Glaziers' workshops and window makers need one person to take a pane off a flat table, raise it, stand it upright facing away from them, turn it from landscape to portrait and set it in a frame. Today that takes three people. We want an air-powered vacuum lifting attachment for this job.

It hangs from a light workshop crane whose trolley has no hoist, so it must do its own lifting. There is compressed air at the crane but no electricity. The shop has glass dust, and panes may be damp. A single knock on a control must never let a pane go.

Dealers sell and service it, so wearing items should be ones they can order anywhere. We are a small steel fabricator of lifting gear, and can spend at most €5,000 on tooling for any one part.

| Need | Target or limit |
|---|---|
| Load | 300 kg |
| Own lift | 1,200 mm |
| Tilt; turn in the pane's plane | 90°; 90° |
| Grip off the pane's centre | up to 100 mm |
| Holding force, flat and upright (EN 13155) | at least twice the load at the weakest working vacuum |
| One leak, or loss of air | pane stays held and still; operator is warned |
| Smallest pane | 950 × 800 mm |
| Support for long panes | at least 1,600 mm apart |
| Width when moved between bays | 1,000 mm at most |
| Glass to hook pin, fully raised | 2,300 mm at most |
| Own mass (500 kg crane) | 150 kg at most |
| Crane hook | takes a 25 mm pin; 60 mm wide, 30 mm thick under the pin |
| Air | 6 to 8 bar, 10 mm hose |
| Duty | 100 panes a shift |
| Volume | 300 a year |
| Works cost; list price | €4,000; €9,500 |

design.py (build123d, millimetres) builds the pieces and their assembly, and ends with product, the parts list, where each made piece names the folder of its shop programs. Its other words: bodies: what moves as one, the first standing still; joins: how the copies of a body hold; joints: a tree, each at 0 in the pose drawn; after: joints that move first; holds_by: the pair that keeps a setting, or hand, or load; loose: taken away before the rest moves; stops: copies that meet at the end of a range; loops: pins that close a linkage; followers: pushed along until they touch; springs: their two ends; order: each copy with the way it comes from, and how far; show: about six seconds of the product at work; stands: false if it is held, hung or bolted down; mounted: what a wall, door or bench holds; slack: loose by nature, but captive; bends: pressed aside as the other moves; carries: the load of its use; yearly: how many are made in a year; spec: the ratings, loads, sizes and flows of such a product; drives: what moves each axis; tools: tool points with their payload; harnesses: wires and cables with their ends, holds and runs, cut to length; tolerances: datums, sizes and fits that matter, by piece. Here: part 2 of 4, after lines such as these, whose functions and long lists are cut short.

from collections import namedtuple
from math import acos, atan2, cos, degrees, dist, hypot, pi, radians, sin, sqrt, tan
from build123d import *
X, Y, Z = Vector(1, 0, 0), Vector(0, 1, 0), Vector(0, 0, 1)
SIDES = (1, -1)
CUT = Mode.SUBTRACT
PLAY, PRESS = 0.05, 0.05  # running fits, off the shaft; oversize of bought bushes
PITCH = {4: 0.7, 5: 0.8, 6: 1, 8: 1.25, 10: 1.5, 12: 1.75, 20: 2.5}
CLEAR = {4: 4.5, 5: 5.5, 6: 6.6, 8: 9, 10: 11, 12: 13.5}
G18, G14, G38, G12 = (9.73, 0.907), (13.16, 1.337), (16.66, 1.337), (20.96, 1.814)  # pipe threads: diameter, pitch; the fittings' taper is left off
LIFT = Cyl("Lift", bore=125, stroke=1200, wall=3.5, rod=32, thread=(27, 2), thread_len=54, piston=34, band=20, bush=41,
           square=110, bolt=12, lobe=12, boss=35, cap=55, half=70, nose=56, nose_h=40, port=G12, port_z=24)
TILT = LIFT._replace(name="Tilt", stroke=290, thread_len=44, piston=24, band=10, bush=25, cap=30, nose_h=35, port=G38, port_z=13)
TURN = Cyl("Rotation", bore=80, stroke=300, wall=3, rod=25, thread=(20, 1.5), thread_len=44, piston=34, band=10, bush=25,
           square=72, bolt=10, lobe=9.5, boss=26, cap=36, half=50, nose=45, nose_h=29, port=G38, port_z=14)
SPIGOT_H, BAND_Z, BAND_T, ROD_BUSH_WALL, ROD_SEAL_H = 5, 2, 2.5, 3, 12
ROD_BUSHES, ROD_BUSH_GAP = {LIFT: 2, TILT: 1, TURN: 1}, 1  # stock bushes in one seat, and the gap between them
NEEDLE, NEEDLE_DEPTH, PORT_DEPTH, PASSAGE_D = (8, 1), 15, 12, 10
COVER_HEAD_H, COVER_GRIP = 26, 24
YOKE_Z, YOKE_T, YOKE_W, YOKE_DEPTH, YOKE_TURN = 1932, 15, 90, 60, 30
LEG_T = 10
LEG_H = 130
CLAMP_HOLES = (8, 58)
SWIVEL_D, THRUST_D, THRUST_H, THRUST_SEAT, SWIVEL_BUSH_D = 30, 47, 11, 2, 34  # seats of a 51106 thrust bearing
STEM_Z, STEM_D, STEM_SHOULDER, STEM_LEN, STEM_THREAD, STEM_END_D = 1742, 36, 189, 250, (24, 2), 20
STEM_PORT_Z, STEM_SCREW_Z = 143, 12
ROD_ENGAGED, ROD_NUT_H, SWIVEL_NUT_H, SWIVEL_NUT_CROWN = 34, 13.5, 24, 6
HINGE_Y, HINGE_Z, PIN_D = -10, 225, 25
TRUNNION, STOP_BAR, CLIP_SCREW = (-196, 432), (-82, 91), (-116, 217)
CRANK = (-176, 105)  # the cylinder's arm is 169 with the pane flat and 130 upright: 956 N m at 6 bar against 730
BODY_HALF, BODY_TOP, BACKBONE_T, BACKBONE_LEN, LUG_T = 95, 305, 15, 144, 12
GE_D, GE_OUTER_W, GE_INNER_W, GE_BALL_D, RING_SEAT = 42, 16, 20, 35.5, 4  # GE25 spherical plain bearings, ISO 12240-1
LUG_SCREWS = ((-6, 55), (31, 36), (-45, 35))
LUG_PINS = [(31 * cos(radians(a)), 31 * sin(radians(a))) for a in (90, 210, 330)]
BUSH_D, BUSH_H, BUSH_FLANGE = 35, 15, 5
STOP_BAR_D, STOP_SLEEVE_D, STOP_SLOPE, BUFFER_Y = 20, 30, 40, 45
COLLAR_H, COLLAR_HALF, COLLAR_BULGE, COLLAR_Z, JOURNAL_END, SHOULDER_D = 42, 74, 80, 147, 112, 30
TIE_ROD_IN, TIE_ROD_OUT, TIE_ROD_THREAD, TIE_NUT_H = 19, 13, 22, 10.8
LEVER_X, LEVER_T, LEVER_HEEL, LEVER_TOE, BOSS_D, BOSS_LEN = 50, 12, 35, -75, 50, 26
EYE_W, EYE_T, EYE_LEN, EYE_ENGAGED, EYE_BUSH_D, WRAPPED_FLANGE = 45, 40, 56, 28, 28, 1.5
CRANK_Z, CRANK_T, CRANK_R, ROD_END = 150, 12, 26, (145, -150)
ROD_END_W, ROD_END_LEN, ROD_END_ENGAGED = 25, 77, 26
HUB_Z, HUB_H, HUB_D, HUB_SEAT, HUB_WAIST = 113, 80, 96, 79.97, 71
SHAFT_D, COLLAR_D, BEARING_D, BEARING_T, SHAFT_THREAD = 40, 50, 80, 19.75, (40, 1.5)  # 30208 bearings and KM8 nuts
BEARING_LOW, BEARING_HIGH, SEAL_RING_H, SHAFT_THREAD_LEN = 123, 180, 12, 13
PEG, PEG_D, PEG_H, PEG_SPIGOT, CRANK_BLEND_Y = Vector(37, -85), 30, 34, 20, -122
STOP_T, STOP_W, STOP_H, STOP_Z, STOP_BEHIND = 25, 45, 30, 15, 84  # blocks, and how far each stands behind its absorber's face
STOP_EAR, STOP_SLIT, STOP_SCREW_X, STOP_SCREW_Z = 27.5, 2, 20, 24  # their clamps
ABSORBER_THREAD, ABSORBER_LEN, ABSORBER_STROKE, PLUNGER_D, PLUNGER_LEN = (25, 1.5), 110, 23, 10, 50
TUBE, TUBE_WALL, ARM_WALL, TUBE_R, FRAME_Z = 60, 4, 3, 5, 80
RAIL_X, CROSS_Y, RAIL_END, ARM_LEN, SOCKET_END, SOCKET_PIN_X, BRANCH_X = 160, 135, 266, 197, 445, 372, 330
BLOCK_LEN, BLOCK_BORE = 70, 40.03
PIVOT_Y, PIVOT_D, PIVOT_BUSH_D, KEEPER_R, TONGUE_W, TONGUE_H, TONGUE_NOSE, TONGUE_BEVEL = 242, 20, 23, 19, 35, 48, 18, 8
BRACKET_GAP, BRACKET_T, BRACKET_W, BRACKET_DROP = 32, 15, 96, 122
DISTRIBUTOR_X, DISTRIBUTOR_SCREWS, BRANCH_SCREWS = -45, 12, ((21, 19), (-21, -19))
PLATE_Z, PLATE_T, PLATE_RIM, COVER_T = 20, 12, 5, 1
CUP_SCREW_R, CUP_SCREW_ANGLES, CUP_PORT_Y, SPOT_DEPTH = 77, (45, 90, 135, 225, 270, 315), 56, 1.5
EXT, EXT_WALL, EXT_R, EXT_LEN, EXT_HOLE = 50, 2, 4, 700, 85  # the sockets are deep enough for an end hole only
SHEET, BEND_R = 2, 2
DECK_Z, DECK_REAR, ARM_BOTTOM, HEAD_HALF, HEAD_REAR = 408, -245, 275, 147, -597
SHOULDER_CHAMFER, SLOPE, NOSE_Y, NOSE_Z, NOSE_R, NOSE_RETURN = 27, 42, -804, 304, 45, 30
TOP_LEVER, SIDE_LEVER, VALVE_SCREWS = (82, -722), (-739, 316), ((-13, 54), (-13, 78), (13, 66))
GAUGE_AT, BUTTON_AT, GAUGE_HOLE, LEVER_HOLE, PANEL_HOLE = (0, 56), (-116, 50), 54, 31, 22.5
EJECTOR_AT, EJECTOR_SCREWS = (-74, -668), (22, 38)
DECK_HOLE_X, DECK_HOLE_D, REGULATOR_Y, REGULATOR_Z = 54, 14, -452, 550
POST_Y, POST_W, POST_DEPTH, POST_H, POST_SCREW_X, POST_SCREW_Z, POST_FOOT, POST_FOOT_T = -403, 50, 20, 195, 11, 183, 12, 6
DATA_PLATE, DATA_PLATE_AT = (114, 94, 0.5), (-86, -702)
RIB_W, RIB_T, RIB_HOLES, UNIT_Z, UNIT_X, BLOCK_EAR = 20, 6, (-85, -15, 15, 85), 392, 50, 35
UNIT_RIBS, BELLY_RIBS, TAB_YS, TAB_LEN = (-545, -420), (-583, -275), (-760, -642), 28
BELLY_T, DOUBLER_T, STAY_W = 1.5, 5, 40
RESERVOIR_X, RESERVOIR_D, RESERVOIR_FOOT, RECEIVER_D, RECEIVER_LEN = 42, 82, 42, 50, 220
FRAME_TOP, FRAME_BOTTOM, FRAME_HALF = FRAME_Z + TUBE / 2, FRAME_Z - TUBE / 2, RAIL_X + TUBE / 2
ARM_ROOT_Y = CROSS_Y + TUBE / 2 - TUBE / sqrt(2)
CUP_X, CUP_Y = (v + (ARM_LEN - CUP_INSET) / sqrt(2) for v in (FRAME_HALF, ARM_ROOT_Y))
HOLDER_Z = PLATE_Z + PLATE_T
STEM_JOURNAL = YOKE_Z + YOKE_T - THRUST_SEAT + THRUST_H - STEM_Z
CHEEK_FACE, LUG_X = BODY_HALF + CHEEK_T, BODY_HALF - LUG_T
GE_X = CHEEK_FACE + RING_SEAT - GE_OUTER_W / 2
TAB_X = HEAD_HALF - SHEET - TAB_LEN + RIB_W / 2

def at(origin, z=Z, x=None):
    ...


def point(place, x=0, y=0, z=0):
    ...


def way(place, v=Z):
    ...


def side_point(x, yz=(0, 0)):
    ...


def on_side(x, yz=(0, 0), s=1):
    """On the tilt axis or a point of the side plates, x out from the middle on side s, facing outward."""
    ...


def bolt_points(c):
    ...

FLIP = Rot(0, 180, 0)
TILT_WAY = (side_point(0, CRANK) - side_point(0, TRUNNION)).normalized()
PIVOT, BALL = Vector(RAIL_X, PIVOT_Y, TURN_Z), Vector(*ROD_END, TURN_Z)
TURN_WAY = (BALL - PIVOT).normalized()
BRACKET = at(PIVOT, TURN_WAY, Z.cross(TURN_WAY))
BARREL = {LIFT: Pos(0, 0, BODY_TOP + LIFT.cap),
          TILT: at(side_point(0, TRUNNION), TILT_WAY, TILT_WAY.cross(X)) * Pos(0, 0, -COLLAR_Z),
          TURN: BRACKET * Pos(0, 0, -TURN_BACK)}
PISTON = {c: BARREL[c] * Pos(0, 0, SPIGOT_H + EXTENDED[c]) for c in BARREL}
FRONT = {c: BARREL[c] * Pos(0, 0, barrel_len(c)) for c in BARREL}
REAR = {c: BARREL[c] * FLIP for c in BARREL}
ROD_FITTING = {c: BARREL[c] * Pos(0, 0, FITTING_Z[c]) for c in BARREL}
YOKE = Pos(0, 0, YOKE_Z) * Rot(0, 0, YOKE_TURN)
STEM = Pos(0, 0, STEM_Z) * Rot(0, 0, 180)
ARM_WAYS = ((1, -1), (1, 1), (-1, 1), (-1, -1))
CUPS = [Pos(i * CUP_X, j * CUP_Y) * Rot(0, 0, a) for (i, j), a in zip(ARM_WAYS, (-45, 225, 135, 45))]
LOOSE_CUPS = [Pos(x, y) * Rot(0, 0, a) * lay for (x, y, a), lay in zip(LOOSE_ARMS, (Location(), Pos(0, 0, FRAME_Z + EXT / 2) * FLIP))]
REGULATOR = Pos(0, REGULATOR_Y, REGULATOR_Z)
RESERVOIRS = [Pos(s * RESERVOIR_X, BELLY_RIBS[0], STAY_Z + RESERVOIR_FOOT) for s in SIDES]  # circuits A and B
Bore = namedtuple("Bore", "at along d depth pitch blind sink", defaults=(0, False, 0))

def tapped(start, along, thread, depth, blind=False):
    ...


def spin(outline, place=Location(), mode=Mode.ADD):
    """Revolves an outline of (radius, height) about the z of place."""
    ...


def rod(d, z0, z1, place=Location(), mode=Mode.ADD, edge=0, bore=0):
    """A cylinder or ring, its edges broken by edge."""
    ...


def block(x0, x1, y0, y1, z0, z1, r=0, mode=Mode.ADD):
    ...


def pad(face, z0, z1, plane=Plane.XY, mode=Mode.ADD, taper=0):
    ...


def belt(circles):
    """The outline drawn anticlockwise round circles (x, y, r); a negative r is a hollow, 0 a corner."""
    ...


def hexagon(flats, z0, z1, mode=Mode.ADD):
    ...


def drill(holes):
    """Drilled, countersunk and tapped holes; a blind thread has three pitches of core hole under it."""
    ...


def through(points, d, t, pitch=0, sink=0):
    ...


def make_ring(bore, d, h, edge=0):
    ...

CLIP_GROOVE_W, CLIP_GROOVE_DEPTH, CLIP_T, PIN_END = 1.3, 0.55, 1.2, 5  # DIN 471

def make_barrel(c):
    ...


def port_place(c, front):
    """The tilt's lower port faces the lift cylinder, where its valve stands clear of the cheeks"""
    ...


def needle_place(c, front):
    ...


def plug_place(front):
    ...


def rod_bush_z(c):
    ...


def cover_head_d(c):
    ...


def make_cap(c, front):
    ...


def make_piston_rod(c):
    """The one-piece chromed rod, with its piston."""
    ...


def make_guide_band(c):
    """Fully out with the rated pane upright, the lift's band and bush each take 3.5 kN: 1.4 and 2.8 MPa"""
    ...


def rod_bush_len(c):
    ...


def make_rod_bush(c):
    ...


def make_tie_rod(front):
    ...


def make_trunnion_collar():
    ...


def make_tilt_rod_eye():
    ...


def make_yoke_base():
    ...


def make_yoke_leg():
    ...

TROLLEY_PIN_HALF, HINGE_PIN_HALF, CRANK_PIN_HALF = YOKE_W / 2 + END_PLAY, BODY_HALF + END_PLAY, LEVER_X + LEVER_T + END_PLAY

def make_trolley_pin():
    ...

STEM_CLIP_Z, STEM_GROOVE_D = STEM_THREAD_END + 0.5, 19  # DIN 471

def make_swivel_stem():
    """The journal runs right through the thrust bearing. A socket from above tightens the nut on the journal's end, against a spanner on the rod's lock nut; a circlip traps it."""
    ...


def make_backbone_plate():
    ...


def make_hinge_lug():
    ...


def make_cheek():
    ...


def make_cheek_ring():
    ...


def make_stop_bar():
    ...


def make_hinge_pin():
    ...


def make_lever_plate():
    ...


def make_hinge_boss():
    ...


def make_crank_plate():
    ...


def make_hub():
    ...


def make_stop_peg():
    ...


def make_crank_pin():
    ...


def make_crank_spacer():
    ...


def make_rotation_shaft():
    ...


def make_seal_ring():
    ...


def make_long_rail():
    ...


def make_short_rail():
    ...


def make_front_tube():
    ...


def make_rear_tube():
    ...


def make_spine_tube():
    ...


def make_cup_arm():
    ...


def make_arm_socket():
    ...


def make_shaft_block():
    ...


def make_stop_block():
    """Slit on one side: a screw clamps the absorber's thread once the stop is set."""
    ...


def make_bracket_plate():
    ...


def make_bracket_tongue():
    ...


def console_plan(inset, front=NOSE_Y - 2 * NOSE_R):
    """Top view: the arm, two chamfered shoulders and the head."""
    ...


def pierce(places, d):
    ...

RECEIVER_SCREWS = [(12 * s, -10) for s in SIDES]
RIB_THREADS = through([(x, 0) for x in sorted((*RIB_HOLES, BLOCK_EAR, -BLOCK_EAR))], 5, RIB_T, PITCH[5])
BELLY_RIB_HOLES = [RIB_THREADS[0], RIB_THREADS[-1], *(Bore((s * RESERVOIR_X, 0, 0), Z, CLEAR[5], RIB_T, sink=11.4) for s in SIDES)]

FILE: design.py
TAB_THREAD = through([(0, 0)], 5, RIB_T, PITCH[5])
HEAD_PLATE_SCREWS = [(s * TAB_X, y) for s in SIDES for y in TAB_YS]
ARM_PLATE_SCREWS = [(s * RIB_HOLES[-1], y) for s in SIDES for y in BELLY_RIBS]


def make_rib(holes):
    with BuildPart() as rib:
        block(SHEET - BODY_HALF, BODY_HALF - SHEET, -RIB_W / 2, RIB_W / 2, 0, RIB_T)
        drill(holes)
    return rib.part


def make_console_rib():
    return make_rib(RIB_THREADS)


def make_belly_rib():
    return make_rib(BELLY_RIB_HOLES)


def make_console_tab():
    with BuildPart() as tab:
        block(-RIB_W / 2, TAB_LEN - RIB_W / 2, -RIB_W / 2, RIB_W / 2, 0, RIB_T)
        drill(TAB_THREAD)
    return tab.part


def make_head_belly_plate():
    with BuildPart() as plate:
        pad(console_plan(0, NOSE_Y + NOSE_RETURN + 1), 0, BELLY_T)
        split(bisect_by=Plane((0, HEAD_REAR - SHEET, 0), z_dir=-Y))
        drill(through(HEAD_PLATE_SCREWS, CLEAR[6], BELLY_T))
    return plate.part


def make_arm_belly_plate():
    half = BODY_HALF - SHEET - 1
    with BuildPart() as plate:
        block(-half, half, BELLY_RIBS[0] - RIB_W / 2, BELLY_RIBS[1] + RIB_W / 2, 0, BELLY_T, 3)
        drill(through(ARM_PLATE_SCREWS, CLEAR[6], BELLY_T))
    return plate.part


def make_regulator_post():
    h = POST_W / 2
    with BuildPart() as post:
        block(-h, h, 0, 2 * POST_DEPTH, POST_FOOT_T, POST_H, BEND_R + SHEET)
        block(SHEET - h, h - SHEET, SHEET, 2 * POST_DEPTH, 0, POST_H, BEND_R, CUT)
        block(-h, h, POST_DEPTH, 2 * POST_DEPTH, 0, POST_H, mode=CUT)
        pierce([at((s * POST_SCREW_X, 0, POST_SCREW_Z), -Y) for s in SIDES], CLEAR[5])
    return post.part


POST_FOOT_HOLES = through([(x, POST_FOOT) for x in RIB_HOLES[1:3]], CLEAR[5], POST_FOOT_T)


def make_post_foot():
    with BuildPart() as foot:
        block(-POST_W / 2 - 3, POST_W / 2 + 3, -3, 2 * POST_FOOT + 3, 0, POST_FOOT_T, 3)
        drill(POST_FOOT_HOLES)
    return foot.part


def make_data_plate():
    with BuildPart() as plate:
        with BuildSketch():
            RectangleRounded(*DATA_PLATE[:2], 2)
        extrude(amount=DATA_PLATE[2])
    return plate.part


# ---------------------------------------------------------------- bought parts

HEAD = {4: (7, 3), 5: (8.5, 4), 6: (10, 5), 8: (13, 6), 10: (16, 8), 20: (30, 17)}  # ISO 4762: head, key
HOSE_D, PILOT_D, STUB_D, STUB_LEN = 8, 4, 13, 16
Port = namedtuple("Port", "root out d", defaults=(HOSE_D,))
Elbow = namedtuple("Elbow", "thread flats height reach")
LIFT_ELBOW, THROTTLE_ELBOW, AIR_ELBOW, CUP_ELBOW = Elbow(G12, 22, 17, 24), Elbow(G38, 19, 14.5, 24), Elbow(G14, 15, 14, 22), Elbow(G14, 16, 30, 22)
LONG_ELBOW = Elbow(G14, 17, 19, 30)
VALVE_DEPTH, VALVE_PORT_Y, SELECTOR_DEPTH, PORT_PITCH = 34, 30, 34, 15
BLOCK_W, BLOCK_HALF, BLOCK_H, BLOCK_ROW, VACUUM_VALVE_HALF = 60, 12, 22, -15, 20
REGULATOR_HALF, REGULATOR_PORT, GAUGE_DEPTH, BUTTON_DEPTH = 26, 40, 28, 22
SPINDLE_D, ARBOR_D, BOWL_THREAD = 8, 1.5, (44, 1.5)
BUFFER_H = BODY_TOP - BACKBONE_T - HINGE_Z + HINGE_Y - HUB_D / 2


def stubs(ports):
    """Push-in ports."""
    for root, out, d in ports.values():
        rod(d + STUB_D - HOSE_D, -1, STUB_LEN, at(root, out), edge=0.8)
        rod(d, STUB_LEN - 3, STUB_LEN, at(root, out), CUT)


def make_cap_screw(d, length):
    with BuildPart() as screw:
        spin([(0, -length), (d / 2 - 0.6, -length), (d / 2, 0.6 - length), (d / 2, 0), (HEAD[d][0] / 2, 0), (HEAD[d][0] / 2, 0.9 * d), (HEAD[d][0] / 2 - 0.09 * d, d), (0, d)])
        hexagon(HEAD[d][1], 0.45 * d, d, CUT)
    return screw.part


def make_button_screw(d, length):
    with BuildPart() as screw:
        spin([(0, -length), (d / 2 - 0.5, -length), (d / 2, 0.5 - length), (d / 2, 0), (0.95 * d, 0), (0.95 * d, 0.08 * d), (0.75 * d, 0.34 * d), (0.38 * d, 0.55 * d), (0, 0.55 * d)])
        hexagon(0.6 * d, 0.22 * d, d, CUT)
    return screw.part


def make_countersunk_screw(d, length, key):
    with BuildPart() as screw:
        spin([(0, -length), (0.4 * d, -length), (d / 2, 0.1 * d - length), (d / 2, -0.62 * d), (1.12 * d, 0), (0, 0)])
        hexagon(key, -0.44 * d, 0, CUT)
    return screw.part


def chamfered_hexagon(flats, z0, z1):
    corner, edge = flats * 0.58, flats * 0.06
    hexagon(flats, z0, z1)
    spin([(0, z0), (flats / 2 - 0.1, z0), (corner, z0 + edge), (corner, z1 - edge), (flats / 2 - 0.1, z1), (0, z1)], mode=Mode.INTERSECT)


def make_absorber():
    """z = 0 is its face, which is the end stop."""
    with BuildPart() as absorber:
        rod(ABSORBER_THREAD[0], -ABSORBER_LEN, 0, edge=1)
        hexagon(14, -ABSORBER_LEN - 6, -ABSORBER_LEN)
        rod(PLUNGER_D + PLAY, -PLUNGER_LEN, 0, mode=CUT)
        rod(14, -PLUNGER_LEN - 5, ABSORBER_STROKE - PLUNGER_LEN, mode=CUT)
    return absorber.part


def make_plunger():
    with BuildPart() as plunger:
        rod(PLUNGER_D, -PLUNGER_LEN - 1, 0, edge=0.5)
        rod(14 - PLAY, -PLUNGER_LEN - 5, -PLUNGER_LEN)
    return plunger.part


def make_nut(d, flats, h, collar=0):
    with BuildPart() as nut:
        chamfered_hexagon(flats, 0, h)
        if collar:
            spin([(0, h), (0.47 * flats, h), (0.4 * flats, h + collar), (0, h + collar)])
        rod(d, 0, h + collar, mode=CUT)
    return nut.part


CLEVIS_LEN, CLEVIS_HOLE = 70, 61.5


def make_clevis_pin():
    with BuildPart() as pin:
        rod(18, 0, 4, edge=0.8)
        rod(10, -CLEVIS_LEN, 2, edge=1)
        rod(3.2, -6, 6, at((0, 0, -CLEVIS_HOLE), X), CUT)
    return pin.part


def make_r_clip():
    with BuildPart() as clip:
        with BuildLine():
            FilletPolyline((14, 0), (-30, 0), (-30, 11), (-21, 11), (-7.5, 2), (0, 7), (7.5, 2), (14, 6), radius=3)
        with BuildSketch(Plane.YZ.offset(14)):
            Circle(1)
        sweep()
    return clip.part


def make_slotted_nut():
    with BuildPart() as nut:
        spin([(SHAFT_D / 2, 0), (25, 0), (29, 2.3), (29, 9), (SHAFT_D / 2, 9)])
        with PolarLocations(29, 4):
            Box(5, 6, 20, mode=CUT)
    return nut.part


def make_tab_washer():
    with BuildPart() as washer:
        rod(50, 0, 1.25, bore=SHAFT_D + 0.2)
        with PolarLocations(27, 13):
            Box(6, 5, 1.25, align=(Align.CENTER, Align.CENTER, Align.MIN))
        block(SHAFT_D / 2 - 2, SHAFT_D / 2 + 1, -2.8, 2.8, 0, 1.25)
    return washer.part


def make_circlip(bore, d, t):
    with BuildPart() as clip:
        rod(d, 0, t, bore=bore)
        block(0, d, -2, 2, 0, t, mode=CUT)
    return clip.part


def make_lip_seal(bore, d, h, inner):
    """A U-ring, open toward z = 0; its lip stands in by inner."""
    a, b = bore / 2, d / 2
    w = (b - a) / 3
    with BuildPart() as seal:
        spin([(a - inner, 0), (a + w, 0), (a + w, h / 2), (b - w, h / 2), (b - w, 0), (b, 0), (b, h), (a + inner, h)])
    return seal.part


def make_flanged_bush(bore, d, h, flange_d, flange):
    with BuildPart() as bush:
        rod(d, -h, 1, edge=0.5)
        rod(flange_d, 0, flange)
        spin([(0, -h), (bore / 2 + 0.4, -h), (bore / 2, 0.4 - h), (bore / 2, flange - 0.4), (bore / 2 + 0.4, flange), (0, flange)], mode=CUT)
    return bush.part


def make_bearing_ring(cone_ring):
    """Cone with its rollers, or cup, of a taper roller bearing; z = 0 is the cone's back face."""
    a, b, t = SHAFT_D / 2, BEARING_D / 2, BEARING_T
    with BuildPart() as ring:
        spin([(a + 1, 0), (29, 0), (29, 2), (36.5, 3.5), (33, 17), (24, 18), (a + 1, 18), (a, 17), (a, 1)] if cone_ring
             else [(36.5, t - 16), (b - 1, t - 16), (b, t - 15), (b, t - 1), (b - 1, t), (32.35, t)])
    return ring.part


def make_trunnion_bearing():
    with BuildPart() as ring:
        rod(GE_D, -GE_OUTER_W / 2, GE_OUTER_W / 2, edge=0.6)
        Sphere((GE_BALL_D + PLAY) / 2, mode=CUT)
    return ring.part


def make_trunnion_ball():
    with BuildPart() as ball:
        Sphere(GE_BALL_D / 2)
        rod(GE_D, -GE_INNER_W / 2, GE_INNER_W / 2, bore=PIN_D, edge=0.6, mode=Mode.INTERSECT)
    return ball.part


def make_cover_bolt(c):
    with BuildPart() as bolt:
        rod(cover_head_d(c), 0, COVER_HEAD_H, edge=0.5)
        rod(c.bolt, -cover_bolt_len(c), 1, edge=1)
        rod(c.bolt, 5, COVER_HEAD_H, mode=CUT)
        hexagon(c.bolt + 0.1, COVER_HEAD_H - 3, COVER_HEAD_H, CUT)
    return bolt.part


def cover_bolt_len(c):
    return c.cap - COVER_HEAD_H - 1 + COVER_GRIP


def make_needle():
    with BuildPart() as needle:
        rod(NEEDLE[0], 3 - NEEDLE_DEPTH, -1, edge=0.5)
        hexagon(3, -4, 0, CUT)
    return needle.part


def make_breather():
    with BuildPart() as breather:
        rod(LIFT.port[0], -9, 0, edge=0.8)
        hexagon(10, -6, 0, CUT)
        with PolarLocations(3, 6):
            Hole(1)
    return breather.part


def make_plug():
    with BuildPart() as plug:
        rod(G38[0], -11, -2, edge=0.8)
        hexagon(8, -7, -2, CUT)
    return plug.part


def make_elbow(e):
    outlet = at((0, 0, e.height), X)
    with BuildPart() as elbow:
        chamfered_hexagon(e.flats, 1, e.height - 7)
        rod(e.thread[0], -9, 2, edge=0.8)
        rod(STUB_D + 2, 6, e.height + 7.5, edge=0.8)
        rod(STUB_D, 0, e.reach, outlet, edge=0.8)
        rod(HOSE_D, e.reach - 3, e.reach, outlet, CUT)
        rod(5, 0, e.reach, outlet, CUT)
        rod(6, -9, e.height + 3, mode=CUT)
    return elbow.part


def holding_elbow(c):
    return LIFT_ELBOW if c is LIFT else THROTTLE_ELBOW


def elbow_port(e):
    return Port((e.reach - STUB_LEN, 0, e.height), X)


def pilot_ports(c):
    """On a ring that swivels: air at "pilot" opens the check; "tap" gives this valve's line pressure to the other one's pilot."""
    z, out = holding_elbow(c).height + 13, {LIFT: Vector(0.8, -0.6), TILT: X, TURN: -X}[c]
    if c is LIFT:
        return {"pilot": Port(out * 8 + Z * (z + 2), out)}
    return {name: Port(out * 6 + Vector(0, 5 * s, z), out, PILOT_D) for name, s in zip(("pilot", "tap"), SIDES)}


def make_holding_valve(c):
    """Pilot-operated check and throttle, screwed into a cylinder's port. The throttle's screw is at the side, the manual exhaust on top.
    The tilt's have a second throttle for the supply, which keeps an upright pane from lurching down."""
    e, pilots = holding_elbow(c), pilot_ports(c)
    elbow, top = make_elbow(e), pilots["pilot"].root.Z + pilots["pilot"].d + 1
    screws = [at((0, 0, e.height), side) for side in ([-X, Y] if c is TILT else [-X])]
    with BuildPart() as valve:
        add(elbow)
        rod(e.flats - 1, e.height + 7, top, edge=0.8)
        rod(7, top - 1, top + 3, edge=0.8)
        for screw in screws:
            rod(10, 5, 17, screw, edge=0.8)
            rod(3, 14, 17, screw, CUT)
        stubs(pilots)
    return valve.part


SUPPLY_D, UNION_Z, UNION_REACH = 10, 24, 24


def make_rotary_union():
    """Its inlet points sideways, which leaves the room under the trolley pin to the crane's hook"""
    inlet = at((0, 0, UNION_Z), -Y)
    with BuildPart() as union:
        chamfered_hexagon(17, 1, 9)
        rod(G14[0], -9, 2, edge=0.8)
        rod(16.5, 8, UNION_Z + 9, edge=1)
        rod(15, 0, UNION_REACH, inlet, edge=0.8)
        rod(SUPPLY_D, UNION_REACH - 3, UNION_REACH, inlet, CUT)
        rod(6.5, 0, UNION_REACH, inlet, CUT)
        rod(7, -9, UNION_Z + 4, mode=CUT)
    return union.part


def make_hose_clamp():
    middle = sum(CLAMP_HOLES) / 2
    with BuildPart() as clamp:
        block(-14, 14, CLAMP_HOLES[0] - 6, CLAMP_HOLES[1] + 6, 0, 3, 2)
        block(-13, 13, middle - 19, middle + 19, 3, 29, 2)
        rod(SUPPLY_D, -20, 20, at((0, middle, 16), X), CUT)
        drill(through([(0, y) for y in CLAMP_HOLES], CLEAR[5], 3))
    return clamp.part


TIE_MOUNT_H, TIE_BOSS_H, TIE_PITCH, TIE_BASE_H, STRAP_T = 12, 8, 20, 6, 1.2


def make_tie_mount():
    """Three bridges beside the cheek's hose slot, one for each pair of hoses."""
    with BuildPart() as mount:
        pad(belt([(0, 0, 9), (-23, 2, 3), (-23, -63, 3), (-16, -63, 3)]), 0, TIE_MOUNT_H)
        rod(16, -TIE_BOSS_H, 0)
        rod(8, -TIE_BOSS_H, TIE_MOUNT_H, mode=CUT)
        block(-23, -20, -70, 10, 2, 10, mode=CUT)
        for k in range(3):
            block(-29, -20, -6 - k * TIE_PITCH, -2 - k * TIE_PITCH, 2, 10, mode=CUT)
    return mount.part


def make_tie_base(c=None):
    """Takes a tie either way; its foot is flat, or a saddle for a cylinder's barrel along x."""
    with BuildPart() as base:
        block(-10, 10, -10, 10, -2 * bool(c), 2, 2)
        block(-6, 6, -6, 6, 0, TIE_BASE_H)
        block(-4, 4, -6, 6, 2, 4.5, mode=CUT)
        block(-6, 6, -4, 4, 2, 4.5, mode=CUT)
        if c:
            rod(c.bore + 2 * c.wall, -10, 10, at((0, 0, -c.bore / 2 - c.wall), X, Y), CUT)
    return base.part


STRAP_HOSES = {circuit: (y, -TUBE / 2 - STRAP_T - HOSE_D / 2) for circuit, y in (("A", 20), ("B", 8))}


def make_socket_strap():
    with BuildPart() as strap:
        with BuildSketch(Plane.YZ):
            for grow, mode in ((STRAP_T, Mode.ADD), (0, CUT)):
                RectangleRounded(TUBE + 2 * grow, TUBE + 2 * grow, TUBE_R + grow, mode=mode)
                with Locations(*STRAP_HOSES.values()):
                    Circle(HOSE_D / 2 + grow, mode=mode)
            with Locations((-TUBE / 2 - 3, 20)):
                Rectangle(5, 7)
        extrude(amount=2.4, both=True)
    return strap.part


def make_rod_end():
    """z along the rod, from the shank's end; the eye's axis is y."""
    with BuildPart() as end:
        chamfered_hexagon(30, 0, 12)
        rod(27.5, 9, 39, edge=3)
        pad(belt([(10, -36, 0), (-10, -36, 0), (-21, -46, -10), (0, -ROD_END_LEN, 25), (21, -46, -10)]), -9, 9, Plane((0, 0, 0), x_dir=X, z_dir=Y))
        rod(TURN.thread[0], 0, ROD_END_ENGAGED + 7, mode=CUT)
        with Locations((0, 0, ROD_END_LEN)):
            Sphere(17.55, rotation=(90, 0, 0), mode=CUT)
    return end.part


def make_rod_end_ball():
    with BuildPart() as ball:
        Sphere(17.5)
        rod(40, -ROD_END_W / 2, ROD_END_W / 2, bore=20, mode=Mode.INTERSECT)
    return ball.part


def make_buffer():
    with BuildPart() as buffer:
        rod(25, 0, BUFFER_H, edge=1)
        rod(8, -12, 1, edge=0.6)
    return buffer.part


VALVE_THREADS = [tapped((s * x, y, -SHEET), -Z, 4, 10) for x, y in VALVE_SCREWS for s in SIDES]
VALVE_PORTS = {name: Port((k * PORT_PITCH, VALVE_PORT_Y, -SHEET - VALVE_DEPTH - 9), Y) for k, name in enumerate("APB", -1)}  # P is the supply


def make_lever_valve():
    """z = 0 is the outside of the panel."""
    back = -SHEET - VALVE_DEPTH
    with BuildPart() as valve:
        block(-19, 19, -19, 88, back, -SHEET, 3)
        rod(LEVER_HOLE - 1, -SHEET, 1)
        rod(SPINDLE_D, 0, 50, edge=0.5)
        for (x, y, z), *_ in VALVE_PORTS.values():
            block(x - 7, x + 7, y - 14, y, z - 8, back, 2)
        stubs(VALVE_PORTS)
        for x in (-9, 9):  # exhaust silencers
            rod(12, back - 10, back + 2, Pos(x, 0), edge=2)
        drill(VALVE_THREADS)
    return valve.part


def make_valve_lever():
    with BuildPart() as lever:
        with BuildSketch(Plane.XZ):
            with BuildLine():
                Polyline((0, 76), (0, 1), (15, 1), (15, 6))
                Spline((15, 6), (12, 15), (6.5, 25), (7, 40), (9, 62), (6.5, 73), (0, 76), tangents=((0, 1), (-1, 0)))
            make_face()
        revolve(axis=Axis.Z)
        rod(SPINDLE_D, 0, 50, mode=CUT)
    return lever.part


SELECTOR_PORTS = {name: Port((0, k * PORT_PITCH, -SELECTOR_DEPTH), -Z, PILOT_D) for k, name in enumerate(("release", "P", "grip"), -1)}
BUTTON_PORTS = {name: Port((14, 7 * s, -BUTTON_DEPTH), X, PILOT_D) for name, s in zip("PA", SIDES)}
GAUGE_PORTS = {circuit: Port((6 * s, 0, -GAUGE_DEPTH), -Z, PILOT_D) for circuit, s in zip("AB", SIDES)}


def make_selector():
    with BuildPart() as selector:
        block(-15, 15, -24, 24, -SELECTOR_DEPTH, -SHEET, 3)
        rod(22, -SHEET, 7)
        rod(SPINDLE_D, 6, 11)
        stubs(SELECTOR_PORTS)
    return selector.part


def make_selector_knob():
    with BuildPart() as knob:
        rod(21, 7, 12, edge=1)
        block(-3, 3, -9, 9, 11, 24, 2)
        rod(SPINDLE_D, 7, 11, mode=CUT)
    return knob.part


def make_push_button():
    with BuildPart() as button:
        rod(21.8, 7, 12, edge=1.5)
        rod(SPINDLE_D, 7, 11, mode=CUT)
    return button.part


def make_button_valve():
    with BuildPart() as valve:
        block(-14, 14, -13, 13, -BUTTON_DEPTH - 10, -SHEET, 3)
        rod(22, -SHEET, 7)
        rod(SPINDLE_D, 6, 11)
        stubs(BUTTON_PORTS)
    return valve.part


def make_gauge_case(d, depth, rim):
    with BuildPart() as case:
        rod(d, -depth, 1, edge=1)
        rod(rim, 0, 6, edge=1.5)
        rod(rim - 9, 2, 6, mode=CUT)
    return case.part


def make_vacuum_gauge():
    case = make_gauge_case(52, GAUGE_DEPTH, 62)
    with BuildPart() as gauge:
        add(case)
        stubs(GAUGE_PORTS)
    return gauge.part


def make_pressure_gauge():
    case = make_gauge_case(41, 18, 43)
    with BuildPart() as gauge:
        add(case)
        rod(G18[0], -26, -17, edge=0.6)
    return gauge.part


def make_dial(d):
    with BuildPart() as dial:
        rod(d, 2, 4)
        rod(ARBOR_D, 3, 5.5)
        with Locations((0, 0, 4)), PolarLocations(d * 0.39, 11, -45, 270, endpoint=True):
            Box(d * 0.12, 0.9, 0.8, mode=CUT)
    return dial.part


POINTER_H = 0.7


def make_pointer(d):
    with BuildPart() as pointer:
        pad(belt([(0, 0, d / 20), (d * 0.26, -d * 0.26, 0.4)]), 4, 4.4)
        rod(2 * ARBOR_D, 4, 4 + POINTER_H)
        rod(ARBOR_D, 4, 4 + POINTER_H, mode=CUT)
    return pointer.part


EJECTOR_THREADS = [tapped((-x, 0, 0), -Z, 4, 8) for x in EJECTOR_SCREWS]
EJECTOR_PORTS = {"P": Port((18, 0, -16), X), **{circuit: Port((8 * s, 0, -26), -Z) for circuit, s in zip("AB", SIDES)}}


def make_ejector():
    """Nozzle, mixing throat and silencer along -x; the two suction ports point down."""
    axis = at((0, 0, -16), -X)
    with BuildPart() as ejector:
        block(-18, 18, -13, 13, -26, 0, 2)
        block(-EJECTOR_SCREWS[1] - 6, 0, -7, 7, -10, 0, 2)
        stubs(EJECTOR_PORTS)
        rod(16, 17, 42, axis, edge=2)
        spin([(0, -34), (2.5, -34), (2.5, -10), (0.75, -4), (0.75, -2), (3, -2), (3, 2), (1.2, 4), (1.2, 9), (3, 24), (3, 42), (0, 42)], axis, CUT)
        rod(3.5, -23, -16, mode=CUT)
        block(-10, 10, -2, 2, -24, -21, mode=CUT)
        for circuit in "AB":
            rod(3.5, -3, STUB_LEN, at(*EJECTOR_PORTS[circuit][:2]), CUT)
        drill(EJECTOR_THREADS)
    return ejector.part


def face_port(x, s, d=HOSE_D, z=BLOCK_ROW, half=BLOCK_HALF):
    return Port((x, s * half, z), Y * s, d)


MANIFOLD_PORTS = {"inlet": face_port(DECK_HOLE_X - UNIT_X, 1), "selector": face_port(-PORT_PITCH, -1, PILOT_D, -5), "receiver": face_port(0, -1, PILOT_D, -5),
                  **{name: face_port((k - 1.5) * PORT_PITCH, -1) for k, name in enumerate(("rotation", "ejector", "lift", "tilt"))}}
INTERLOCK_PORTS = {"P": face_port(22, -1), "A": face_port(0, 1), "pilot": face_port(-22, -1, PILOT_D)}
MONITOR_PORTS = {"A": face_port(22, -1, PILOT_D), "P": face_port(10, -1, PILOT_D), "B": face_port(-2, -1, PILOT_D), "alarm": face_port(20, 1, PILOT_D)}
WHISTLE_SEAT = tapped((UNIT_X - DECK_HOLE_X, BLOCK_HALF, BLOCK_ROW + 1), -Y, G18, 10)  # under the deck's open hole
VACUUM_VALVE_PORTS = {**{name: face_port(14 * s, 1, PILOT_D, half=VACUUM_VALVE_HALF) for name, s in zip(("grip", "release"), SIDES)},
                      **{f"{name} {circuit}": port for circuit, s in zip("BA", SIDES) for name, port in (
                          ("cups", Port((BLOCK_W / 2, 12 * s, BLOCK_ROW), X)), ("reservoir", Port((-BLOCK_W / 2, 12 * s, BLOCK_ROW), -X)), ("gauge", Port((-18, 6 * s, -BLOCK_H), -Z, PILOT_D)))}}


def make_port_block(ports, half=BLOCK_HALF, threads=(), exhausts=()):
    """A flat valve or manifold that hangs under a rib; exhausts: where its silencers stand."""
    with BuildPart() as body:
        block(-BLOCK_EAR - 6, BLOCK_EAR + 6, -RIB_W / 2, RIB_W / 2, -RIB_T, 0, 3)
        block(-BLOCK_W / 2, BLOCK_W / 2, -half, half, -BLOCK_H, 0)
        stubs(ports)
        for root, out, d in exhausts:
            rod(d + 4, -2, 10, at(root, out), edge=2)
        drill([*threads, *(Bore((s * BLOCK_EAR, 0, 0), -Z, CLEAR[5], RIB_T) for s in SIDES)])
    return body.part


def make_whistle():
    with BuildPart() as whistle:
        chamfered_hexagon(14, 1, 7)
        rod(G18[0], -7, 2, edge=0.6)
        rod(13, 6, 55, edge=1)
        rod(9, 20, 53, mode=CUT)
        block(2, 7, -7, 7, 20, 26, mode=CUT)
    return whistle.part


RESERVOIR_SPAN, RESERVOIR_END, VESSEL_WALL = BELLY_RIBS[1] - BELLY_RIBS[0], 11, 2
RESERVOIR_INLET, RESERVOIR_OUTLET = (tapped((x, -RESERVOIR_END, z), Y, G14, RESERVOIR_END + 6) for x, z in ((-28, 2), (4, -20)))
RESERVOIR_THREADS = [RESERVOIR_INLET, RESERVOIR_OUTLET, *(tapped((0, y, -RESERVOIR_FOOT), Z, 5, 12, True) for y in (0, RESERVOIR_SPAN))]
RESERVOIR_PORTS = {"sense": Port((0, -RESERVOIR_END, 16), -Y, PILOT_D)}
FILTER_PORT, CHECK_PORT = Port((0, 0, 32), Z), Port((0, 0, 12), Z)


def make_reservoir():
    axis = at((0, 0, 0), Y)
    with BuildPart() as reservoir:
        rod(RESERVOIR_D, -RESERVOIR_END, RESERVOIR_SPAN + RESERVOIR_END, axis, edge=3)
        for y in (0, RESERVOIR_SPAN):
            block(-14, 14, y - 7, y + 7, -RESERVOIR_FOOT, 0)
        rod(RESERVOIR_D - 2 * VESSEL_WALL, 6, RESERVOIR_SPAN - 6, axis, CUT)
        stubs(RESERVOIR_PORTS)
        drill(RESERVOIR_THREADS)
    return reservoir.part


def make_screw_in(d, port):
    """A filter or non-return valve, between an R1/4 thread and a push-in port."""
    with BuildPart() as body:
        chamfered_hexagon(17, 1, 7)
        rod(G14[0], -9, 3, edge=0.8)
        rod(d, 6, port.root[2], edge=1)
        stubs({"hose": port})
    return body.part


RELIEF_SEAT = tapped((0, 0, RECEIVER_LEN), -Z, G18, 10)
RECEIVER_THREADS = [RELIEF_SEAT, *(tapped((x, y, 0), Z, 6, 15, True) for x, y in RECEIVER_SCREWS)]
RECEIVER_PORTS = {name: Port((RECEIVER_D / 2, 0, z), X, PILOT_D) for name, z in (("inlet", 190), ("outlet", 90))}


def make_receiver():
    with BuildPart() as receiver:
        rod(RECEIVER_D, 0, RECEIVER_LEN, edge=2)
        rod(RECEIVER_D - 2 * VESSEL_WALL, 24, RECEIVER_LEN - RELIEF_SEAT.depth, mode=CUT)
        stubs(RECEIVER_PORTS)
        drill(RECEIVER_THREADS)
    return receiver.part


def make_relief_valve():
    with BuildPart() as valve:
        chamfered_hexagon(14, 1, 7)
        rod(G18[0], -7, 2, edge=0.6)
        rod(13, 6, 26, edge=1)
        rod(3, -7, 7, at((0, 0, 12), X), CUT)
    return valve.part


REGULATOR_THREADS = [*(tapped((s * REGULATOR_PORT, 0, 0), X * -s, G14, 11) for s in SIDES),
                     tapped((0, -REGULATOR_HALF - 16, 0), Y, G18, 11), tapped((0, 0, -45), Z, BOWL_THREAD, 8), tapped((0, 0, -37), Z, 8, 11),
                     *(tapped((s * POST_SCREW_X, POST_Y - REGULATOR_Y, DECK_Z + POST_SCREW_Z - REGULATOR_Z), -Y, 5, 8) for s in SIDES)]


def make_regulator_body():
    h, back = REGULATOR_HALF, POST_Y - REGULATOR_Y
    with BuildPart() as body:
        block(-h, h, -h, h, -18, 18, 7)
        spin([(0, -45), (24, -45), (25, -18), (25, 26), (22, 32), (22, 38), (28, 38), (28, 44), (23, 46), (23, 50), (10, 50), (10, 70), (0, 70)])
        rod(20, -REGULATOR_PORT, REGULATOR_PORT, at((0, 0, 0), X), edge=1)
        rod(14, 0, h + 16, at((0, 0, 0), -Y))
        block(-20, 20, 0, back, 33, 36)
        block(-20, 20, back - 8, back, 33, 50)
        drill(REGULATOR_THREADS)
    return body.part


def make_regulator_knob():
    with BuildPart() as knob:
        rod(42, 50, 80, edge=3)
        with Locations((0, 0, 70)), PolarLocations(22, 12):
            Cylinder(2.5, 30, mode=CUT)
        rod(20, 50, 70, mode=CUT)
    return knob.part


def make_regulator_bowl():
    with BuildPart() as bowl:
        spin([(22, -37), (22, -100), (18, -110), (6, -113), (5, -125), (0, -125), (0, -110), (16, -107), (19, -99), (19, -37)])
    return bowl.part


def make_filter_element():
    with BuildPart() as element:
        spin([(0, -29), (4, -29), (4, -37), (17, -37), (17, -51), (10, -51), (10, -78), (16, -82), (0, -82)])
    return element.part


DISTRIBUTOR_INLETS = {"A": Port((36, -24, 28), Z), "B": Port((36, -9, 28), Z)}
DISTRIBUTOR_OUTLETS = {(circuit, s): Port((14 * s + x, -4, -40), Y) for circuit, x in (("A", -7), ("B", 7)) for s in SIDES}


def make_distributor():
    x, y, z = DISTRIBUTOR_INLETS["A"].root
    with BuildPart() as distributor:
        block(-22, 22, -32, 0, -28, 36, 2)
        block(-30, 30, -32, -4, -50, -28, 2)
        block(20, x + 8, -32, -1, z - 16, z, 3)
        stubs(DISTRIBUTOR_INLETS | DISTRIBUTOR_OUTLETS)
        drill([Bore((s * DISTRIBUTOR_SCREWS, -32, 0), Y, d, depth) for s in SIDES for d, depth in ((CLEAR[4], 32), (8, 26))])
    return distributor.part


BRANCH_HALF, BRANCH_Z = 14, 12
BRANCH_PORTS = {"A": Port((-BRANCH_HALF, -7, BRANCH_Z), -X), "B": Port((-BRANCH_HALF, 7, BRANCH_Z), -X),
                **{name: Port(out * BRANCH_HALF + Z * BRANCH_Z, out) for name, out in (("cup A", -Y), ("cup B", Y), ("extension", X))}}


def make_branch_valve():
    """Each circuit passes to its cup by a way of its own, which is always open. The tap only joins the extension's port to circuit A."""
    h = BRANCH_HALF
    with BuildPart() as valve:
        pad(belt([(*p, 5.5) for p in BRANCH_SCREWS]), 0, 8)
        block(-h, h, -h, h, 0, 21, 2)
        rod(SPINDLE_D, 20, 27)
        stubs(BRANCH_PORTS)
        for circuit in "AB":
            rod(HOSE_BORE, -h - 3, STUB_LEN, at(*BRANCH_PORTS[circuit][:2]), CUT)
            rod(HOSE_BORE + 0.5, -h / 2 - 3, STUB_LEN, at(*BRANCH_PORTS[f"cup {circuit}"][:2]), CUT)
        drill(through(BRANCH_SCREWS, CLEAR[4], 8))
    return valve.part


def make_branch_handle():
    with BuildPart() as handle:
        rod(18, 21, 25)
        block(-5, 5, -19, 19, 23, 30, 3)
        rod(SPINDLE_D, 21, 27, mode=CUT)
    return handle.part


COVER_ROWS = ((0, 176, 0), (4, 179, 0.4), (17, 176, 2), (30, 161, 3.5), (36, 130, 2.5))  # height, radius, depth of the gathers


def make_dust_cover():
    def gathered(z, r, depth):
        angles = [k * pi / 36 for k in range(72)]
        radii = [r + depth * (0.65 * sin(17 * a) + 0.35 * sin(7 * a + z / 12)) for a in angles]
        return Wire([Edge.make_spline([(q * cos(a), q * sin(a), z) for q, a in zip(radii, angles)], periodic=True, parameters=list(range(73)))])

    with BuildPart() as cover:
        add(Solid.make_loft([gathered(*row) for row in COVER_ROWS], ruled=True))
        add(Solid.make_loft([gathered(max(z, COVER_T), r - 1.5 * COVER_T, depth) for z, r, depth in COVER_ROWS], ruled=True), mode=CUT)
    return cover.part


def make_hose_coil(d, radius, pitch, turns):
    with BuildPart() as coil:
        with BuildLine():
            for k in range(2 * turns):
                ThreePointArc(*[(radius * cos(pi * q), radius * sin(pi * q), pitch * q / 2) for q in (k, k + 0.5, k + 1)])
        with BuildSketch(Plane((radius, 0, 0), z_dir=Y)):
            Circle(d / 2)
        sweep()
    return coil.part


HANK_R, HANK_PITCH, HANK_TURNS, HANK_TIES = 130, 10.2, 3, (140, 275)


def make_hank_tie():
    with BuildPart() as strap:
        for grow, mode in ((STRAP_T, Mode.ADD), (PLAY, CUT)):
            pad(belt([(0, z, SUPPLY_D / 2 + grow) for z in (0, HANK_PITCH * (HANK_TURNS - 1))]), -1.8, 1.8, Plane.XZ, mode)
        block(SUPPLY_D / 2 + 1, SUPPLY_D / 2 + 5, -3, 3, 13, 19)
    return strap.part

COIL_R, COIL_LEAD_R, COIL_HALVES, HOSE_BORE = 24, 40, 11, 5


def make_cup_hose(j):
    """A heat-set recoil hose from a cup's elbow to the branch valve; j is its side of the socket."""
    out = Vector(1, -j).normalized()
    elbow = Vector(CUP_X, j * CUP_Y, HOLDER_Z + CUP_ELBOW.height) + out * (CUP_PORT_Y + CUP_ELBOW.reach)
    tap = Vector(BRANCH_X, j * (BRANCH_HALF + STUB_LEN), FRAME_TOP + BRANCH_Z)
    first, last = elbow + Vector(out.X, -j - out.Y) * COIL_LEAD_R, tap + Vector(1, j, -2) * COIL_R
    coil = [first + (last - first) * (k / COIL_HALVES) + Z * (2 * COIL_R * (k % 2)) for k in range(COIL_HALVES + 1)]
    with BuildPart() as recoil:
        with BuildLine():
            Line(elbow - out * 3, elbow)
            TangentArc(elbow, first, tangent=out)
            for k, ends in enumerate(zip(coil, [*coil[1:], tap])):
                TangentArc(*ends, tangent=X * (-1) ** k)
            Line(tap, tap - Y * (3 * j))
        with BuildSketch(Plane(elbow - out * 3, z_dir=out)):
            Circle(HOSE_D / 2)
            Circle(HOSE_BORE / 2, mode=CUT)
        sweep()
    return recoil.part


def fitted(port, toward):
    """An elbow in port, its outlet turned toward a direction."""
    axis = way(port)
    return at(point(port), axis, toward - axis * toward.dot(axis))


# Front cap first, then rear cap; the lift's rear cap only breathes
HOLDING_VALVES = {c: [fitted(end[c] * port_place(c, end is FRONT), toward) for end, toward in zip((FRONT, REAR), ways)]
                  for c, ways in ((LIFT, (-Z,)), (TILT, (-X + Z * 0.3, -Z)), (TURN, (X + Y * 0.8, X)))}
BREATHER = REAR[LIFT] * port_place(LIFT, False)
REGULATOR_ELBOWS = [fitted(REGULATOR * at((s * REGULATOR_PORT, 0, 0), X * s), toward) for s, toward in ((1, -Z), (-1, Z * 0.6 - Y))]
STEM_ELBOW = fitted(STEM * at((STEM_D / 2, 0, STEM_PORT_Z), X), -Z)
CUP_ELBOWS = [cup * at((0, CUP_PORT_Y, HOLDER_Z), Z, out) for cups, out in ((CUPS, Y), (LOOSE_CUPS, Y * 0.6 - X)) for cup in cups]
FILTERS, CHECKS = ([reservoir * at(seat.at, -Y) for reservoir in RESERVOIRS] for seat in (RESERVOIR_OUTLET, RESERVOIR_INLET))
REGULATOR_GAUGE = REGULATOR * at((0, -REGULATOR_HALF - 34, 0), -Y, X)
BEARINGS = [Pos(0, 0, BEARING_LOW), Pos(0, 0, BEARING_HIGH) * FLIP]
SHAFT_ENDS = [Pos(0, 0, FRAME_BOTTOM) * Rot(180, 0, 0), Pos(0, 0, BEARING_HIGH + SEAL_RING_H)]
PEG_WAY = Z.cross(PEG).normalized()
# The absorbers' faces, where the peg meets them square at 0 and 90 degrees
ABSORBERS = [Rot(0, 0, angle) * at(PEG - PEG_WAY * (s * PEG_D / 2) + Z * (FRAME_TOP + STOP_Z), PEG_WAY * s, PEG * -s) for angle, s in zip((0, 90), SIDES)]
STOP_BLOCKS = [face * Pos(0, -STOP_Z, -STOP_BEHIND - STOP_T) for face in ABSORBERS]
TONGUE = at((RAIL_X, PIVOT_Y, FRAME_Z), Z, TURN_WAY)
CLAMP = YOKE * at((-YOKE_W / 2, 0, YOKE_T), -X, -Y)
HANK = Pos(88, -378, 68.6) * Rot(10.25, 0, 0)
SOCKET_PINS = [at((s * SOCKET_PIN_X, -TUBE / 2, FRAME_Z), -Y, X * -s) for s in SIDES]
SADDLES = {c: [BARREL[c] * Rot(0, 0, angle) * at((c.bore / 2 + c.wall, 0, z), X, Z) for angle, z in spots]
           for c, spots in ((LIFT, ((80, 620), (80, 1080), (270, 215), (0, 185), (100, 480), (100, 1050))), (TURN, ((0, 318), (180, 172))))}
STRAPS = [Rot(0, 0, a) * Pos(FRAME_HALF + 36, 0, FRAME_Z) for a in (0, 180)]
TIE_BASES = [*(at((x, -310, DECK_Z - SHEET), -Z, Y) for x in (74, 50, 26, -22)), at((SHEET - BODY_HALF, -250, 288), X, -Z),
             *(cup * at((x, EXT / 2, FRAME_Z), Y, -X) for cup in LOOSE_CUPS for x in (-160, -435))]


if __name__ == "__main__":
    both_caps = lambda c: [(FRONT[c], True), (REAR[c], False)]
    needles = lambda c: [cap * needle_place(c, front) for cap, front in both_caps(c)]
    cover_bolts = lambda c: [cap * Pos(x, y, c.cap - COVER_HEAD_H - 1) for cap, _ in both_caps(c) for x, y in bolt_points(c)]
    across_cup = lambda cup, y, s: cup * at((0, s * y, FRAME_Z), Y * s)
    copies = lambda piece, places: [place * piece for place in places]
    assembly = Compound(children=[
        YOKE * make_yoke_base(),  # Yoke base-1
        *copies(make_yoke_leg(), [YOKE * at((s * (YOKE_W / 2 - LEG_T), 0, 0), X * s, Y * s) for s in SIDES]),  # Yoke leg
        YOKE * at((0, 0, YOKE_T + LEG_H), X) * make_trolley_pin(),  # Trolley pin-1
        CLAMP * make_hose_clamp(),  # Hose clamp-1
        *copies(make_cap_screw(5, 12), [CLAMP * Pos(0, y, 3) for y in CLAMP_HOLES]),  # Clamp screw
        YOKE * make_ring(SWIVEL_D, SWIVEL_BUSH_D + PRESS, 12, 0.4),  # Swivel bush-1
        YOKE * Pos(0, 0, YOKE_T - THRUST_SEAT) * make_ring(SWIVEL_D + 2, THRUST_D, THRUST_H / 2, 0.6),  # Thrust bearing seat ring-1
        YOKE * Pos(0, 0, YOKE_T - THRUST_SEAT + THRUST_H / 2) * make_ring(SWIVEL_D, THRUST_D, THRUST_H / 2, 0.6),  # Thrust bearing shaft ring-1
        STEM * Pos(0, 0, STEM_JOURNAL) * make_nut(STEM_THREAD[0], 36, SWIVEL_NUT_H - SWIVEL_NUT_CROWN, SWIVEL_NUT_CROWN),  # Swivel lock nut-1
        STEM * Pos(0, 0, STEM_CLIP_Z + PLAY) * make_circlip(STEM_GROOVE_D, 24.2, CLIP_T),  # Stem circlip-1
        STEM * make_swivel_stem(),  # Swivel stem-1
        STEM * Pos(0, 0, STEM_LEN) * make_rotary_union(),  # Rotary union-1
        STEM * at((LIFT.thread[0] / 2 + 6, 0, STEM_SCREW_Z), X) * make_cap_screw(6, 6),  # Stem lock screw-1
        STEM_ELBOW * make_elbow(LONG_ELBOW),  # Stem elbow-1

        BARREL[LIFT] * make_barrel(LIFT),  # Lift barrel-1
        FRONT[LIFT] * make_cap(LIFT, True),  # Lift front cap-1
        REAR[LIFT] * make_cap(LIFT, False),  # Lift rear cap-1
        *copies(make_rod_bush(LIFT), [FRONT[LIFT] * Pos(0, 0, rod_bush_z(LIFT) + k * (rod_bush_len(LIFT) + ROD_BUSH_GAP)) for k in range(2)]),  # Lift rod bush
        PISTON[LIFT] * make_piston_rod(LIFT),  # Lift rod-1
        PISTON[LIFT] * Pos(0, 0, BAND_Z) * make_guide_band(LIFT),  # Lift guide band-1
        *copies(make_needle(), needles(LIFT)),  # Lift cushion needle
        *copies(make_cover_bolt(LIFT), cover_bolts(LIFT)),  # Lift cover bolt
        *copies(make_holding_valve(LIFT), HOLDING_VALVES[LIFT]),  # Lift holding valve
        BREATHER * make_breather(),  # Lift breather-1
        *copies(make_nut(27, 41, ROD_NUT_H), [ROD_FITTING[c] * FLIP for c in (LIFT, TILT)]),  # Rod lock nut 125

        BARREL[TILT] * make_barrel(TILT),  # Tilt barrel-1
        FRONT[TILT] * make_cap(TILT, True),  # Tilt front cap-1
        REAR[TILT] * make_cap(TILT, False),  # Tilt rear cap-1
        FRONT[TILT] * Pos(0, 0, rod_bush_z(TILT)) * make_rod_bush(TILT),  # Tilt rod bush-1
        PISTON[TILT] * make_piston_rod(TILT),  # Tilt rod-1
        PISTON[TILT] * Pos(0, 0, BAND_Z) * make_guide_band(TILT),  # Tilt guide band-1
        *copies(make_needle(), needles(TILT)),  # Tilt cushion needle
        *copies(make_plug(), [cap * plug_place(front) for cap, front in both_caps(TILT)]),  # Port plug
        *copies(make_holding_valve(TILT), HOLDING_VALVES[TILT]),  # Tilt holding valve
        at(side_point(0, TRUNNION), TILT_WAY, X) * make_trunnion_collar(),  # Trunnion collar-1
        *copies(make_tie_rod(True), [BARREL[TILT] * Pos(x, y, COLLAR_Z + COLLAR_H / 2 - TIE_ROD_IN) for x, y in bolt_points(TILT)]),  # Lower tie rod
        *copies(make_tie_rod(False), [BARREL[TILT] * Pos(x, y, COLLAR_Z - COLLAR_H / 2 + TIE_ROD_IN) * FLIP for x, y in bolt_points(TILT)]),  # Upper tie rod
        *copies(make_nut(TILT.bolt, 18, TIE_NUT_H), [cap * Pos(x, y, TILT.cap) for cap, _ in both_caps(TILT) for x, y in bolt_points(TILT)]),  # Tie rod nut
        at(side_point(0, CRANK), X, -TILT_WAY) * make_tilt_rod_eye(),  # Tilt rod eye-1
        *copies(make_flanged_bush(PIN_D, EYE_BUSH_D + PRESS, BUSH_H, 35, WRAPPED_FLANGE), [on_side(EYE_T / 2, CRANK, s) for s in SIDES]),  # Eye bush

        BARREL[TURN] * make_barrel(TURN),  # Rotation barrel-1
        FRONT[TURN] * make_cap(TURN, True),  # Rotation front cap-1
        REAR[TURN] * make_cap(TURN, False),  # Rotation rear cap-1
        FRONT[TURN] * Pos(0, 0, rod_bush_z(TURN)) * make_rod_bush(TURN),  # Rotation rod bush-1
        PISTON[TURN] * make_piston_rod(TURN),  # Rotation rod-1
        PISTON[TURN] * Pos(0, 0, BAND_Z) * make_guide_band(TURN),  # Rotation guide band-1
        *copies(make_needle(), needles(TURN)),  # Rotation cushion needle
        *copies(make_cover_bolt(TURN), cover_bolts(TURN)),  # Rotation cover bolt
        *copies(make_holding_valve(TURN), HOLDING_VALVES[TURN]),  # Rotation holding valve
        ROD_FITTING[TURN] * FLIP * make_nut(20, 30, 10),  # Rod lock nut 80-1
        ROD_FITTING[TURN] * make_rod_end(),  # Rod end-1
        Pos(BALL) * make_rod_end_ball(),  # Rod end ball-1
        Pos(BALL + Z * ROD_END_W / 2) * make_cap_screw(20, 65),  # Rod end screw-1
        Pos(*ROD_END, CRANK_Z) * FLIP * make_nut(20, 30, 18, 6),  # Rod end lock nut-1

        Pos(0, 0, BODY_TOP) * FLIP * make_backbone_plate(),  # Backbone plate-1
        *copies(make_hinge_lug(), [on_side(LUG_X), on_side(-BODY_HALF)]),  # Hinge lug
        *copies(make_countersunk_screw(12, 35, 8), [Pos(x, y, BODY_TOP - BACKBONE_T) * FLIP for x, y in bolt_points(LIFT)]),  # Lift screw with thread lock
        Pos(0, BUFFER_Y, BODY_TOP - BACKBONE_T) * FLIP * make_buffer(),  # Tilt buffer-1
        *copies(make_cheek(), [on_side(BODY_HALF), on_side(-CHEEK_FACE)]),  # Cheek
        *copies(make_cheek_ring(), [on_side(CHEEK_FACE, TRUNNION, s) for s in SIDES]),  # Cheek ring
        *copies(make_trunnion_bearing(), [on_side(GE_X, TRUNNION, s) for s in SIDES]),  # Trunnion bearing
        *copies(make_trunnion_ball(), [on_side(GE_X, TRUNNION, s) for s in SIDES]),  # Trunnion ball
        *copies(make_cap_screw(8, 20), [on_side(CHEEK_FACE, p, s) for s in SIDES for p in LUG_SCREWS]),  # Cheek screw with thread lock
        *copies(make_ring(3.6, 6, 20, 0.5), [on_side(LUG_X + 1, p, s) for s in SIDES for p in LUG_PINS]),  # Cheek pin
        on_side(0, STOP_BAR) * make_stop_bar(),  # Stop bar-1
        *copies(make_ring(STOP_BAR_D - 0.6, STOP_SLEEVE_D, 40, 1), [on_side(LEVER_X - 14, STOP_BAR, s) for s in SIDES]),  # Stop sleeve
        *copies(make_ring(10.5, 20, 2), [on_side(CHEEK_FACE, STOP_BAR, s) for s in SIDES]),  # Stop bar washer
        *copies(make_cap_screw(10, 30), [on_side(CHEEK_FACE + 2, STOP_BAR, s) for s in SIDES]),  # Stop bar screw
        on_side(BODY_HALF - TIE_MOUNT_H, CLIP_SCREW) * make_tie_mount(),  # Tie mount-1
        on_side(CHEEK_FACE, CLIP_SCREW) * make_ring(8.4, 16, 1.6),  # Tie mount washer-1
        on_side(CHEEK_FACE + 1.6, CLIP_SCREW) * make_cap_screw(8, 30),  # Tie mount screw-1
        on_side(0) * make_hinge_pin(),  # Hinge pin-1
        *copies(make_ring(26, 44, 1.5), [on_side(LUG_X - 1.5, s=s) for s in SIDES]),  # Thrust washer
        *copies(make_circlip(PIN_D - 2 * CLIP_GROOVE_DEPTH, 31, CLIP_T),
                [on_side(x + PLAY, p, s) for x, p in ((HINGE_PIN_HALF, (0, 0)), (CRANK_PIN_HALF, CRANK)) for s in SIDES]
                + [YOKE * at((s * (TROLLEY_PIN_HALF + PLAY), 0, YOKE_T + LEG_H), X * s) for s in SIDES]),  # Pin circlip

        *copies(make_lever_plate(), [on_side(LEVER_X), on_side(-LEVER_X - LEVER_T)]),  # Lever plate
        *copies(make_hinge_boss(), [on_side(LEVER_X, s=s) for s in SIDES]),  # Hinge boss
        *copies(make_flanged_bush(PIN_D + PRESS, BUSH_D + PRESS, BUSH_H, 45, BUSH_FLANGE), [on_side(LEVER_X + BOSS_LEN, s=s) for s in SIDES]),  # Flanged bush
        Pos(0, 0, CRANK_Z) * make_crank_plate(),  # Crank plate-1
        Pos(0, 0, HUB_Z) * make_hub(),  # Hub-1
        Pos(PEG + Z * CRANK_Z) * make_stop_peg(),  # Stop peg-1
        on_side(0, CRANK) * make_crank_pin(),  # Crank pin-1
        *copies(make_crank_spacer(), [on_side(LEVER_X, CRANK, s) * FLIP for s in SIDES]),  # Crank spacer
        *copies(make_bearing_ring(False), BEARINGS),  # Hub bearing outer ring
        *copies(make_bearing_ring(True), BEARINGS),  # Hub bearing inner ring
        *copies(make_lip_seal(COLLAR_D, BEARING_D + 0.2, 8, 0.5), [Pos(0, 0, HUB_Z + 8.5) * FLIP, Pos(0, 0, BEARING_HIGH + 3)]),  # Hub seal
        Pos(0, 0, FRAME_TOP) * make_rotation_shaft(),  # Rotation shaft-1
        Pos(0, 0, BEARING_HIGH) * make_seal_ring(),  # Seal ring-1
        *copies(make_tab_washer(), SHAFT_ENDS),  # Tab washer
        *copies(make_slotted_nut(), [end * Pos(0, 0, 1.25) for end in SHAFT_ENDS]),  # Slotted lock nut

        Pos(RAIL_X, 0, FRAME_Z) * Rot(0, 0, 90) * make_long_rail(),  # Long frame tube-1
        Pos(-RAIL_X, 0, FRAME_Z) * Rot(0, 0, -90) * make_short_rail(),  # Short frame tube-1
        Pos(0, -CROSS_Y, FRAME_Z) * make_front_tube(),  # Front frame tube-1
        Pos(0, CROSS_Y, FRAME_Z) * Rot(0, 0, 180) * make_rear_tube(),  # Rear frame tube-1
        *copies(make_spine_tube(), [Rot(0, 0, 90 * s) * Pos(BLOCK_LEN / 2, 0, FRAME_Z) for s in SIDES]),  # Spine tube
        Pos(0, 0, FRAME_Z) * Rot(0, 0, 90) * make_shaft_block(),  # Shaft block-1
        *copies(make_cup_arm(), [at((i * FRAME_HALF, j * ARM_ROOT_Y, FRAME_Z), Z * (i * j), (i, j, 0)) for i, j in ARM_WAYS]),  # Diagonal arm
        *copies(make_arm_socket(), [Rot(0, 0, a) * Pos(FRAME_HALF, 0, FRAME_Z) for a in (0, 180)]),  # Arm socket
        *copies(make_clevis_pin(), SOCKET_PINS),  # Socket pin
        *copies(make_r_clip(), [pin * Pos(0, 0, -CLEVIS_HOLE) for pin in SOCKET_PINS]),  # Socket pin clip
        *copies(make_stop_block(), STOP_BLOCKS),  # Stop block
        *copies(make_absorber(), ABSORBERS),  # Shock absorber
        *copies(make_plunger(), [ABSORBERS[0], ABSORBERS[1] * Pos(0, 0, ABSORBER_STROKE)]),  # Absorber plunger
        *copies(make_cap_screw(5, 16), [stop * at((-STOP_SCREW_X, STOP_SCREW_Z, STOP_T / 2), Y) for stop in STOP_BLOCKS]),  # Absorber clamp screw
        BRACKET * Pos(0, 0, -BRACKET_GAP - BRACKET_T) * make_bracket_plate(),  # Bracket plate-1
        TONGUE * make_bracket_tongue(),  # Bracket tongue-1
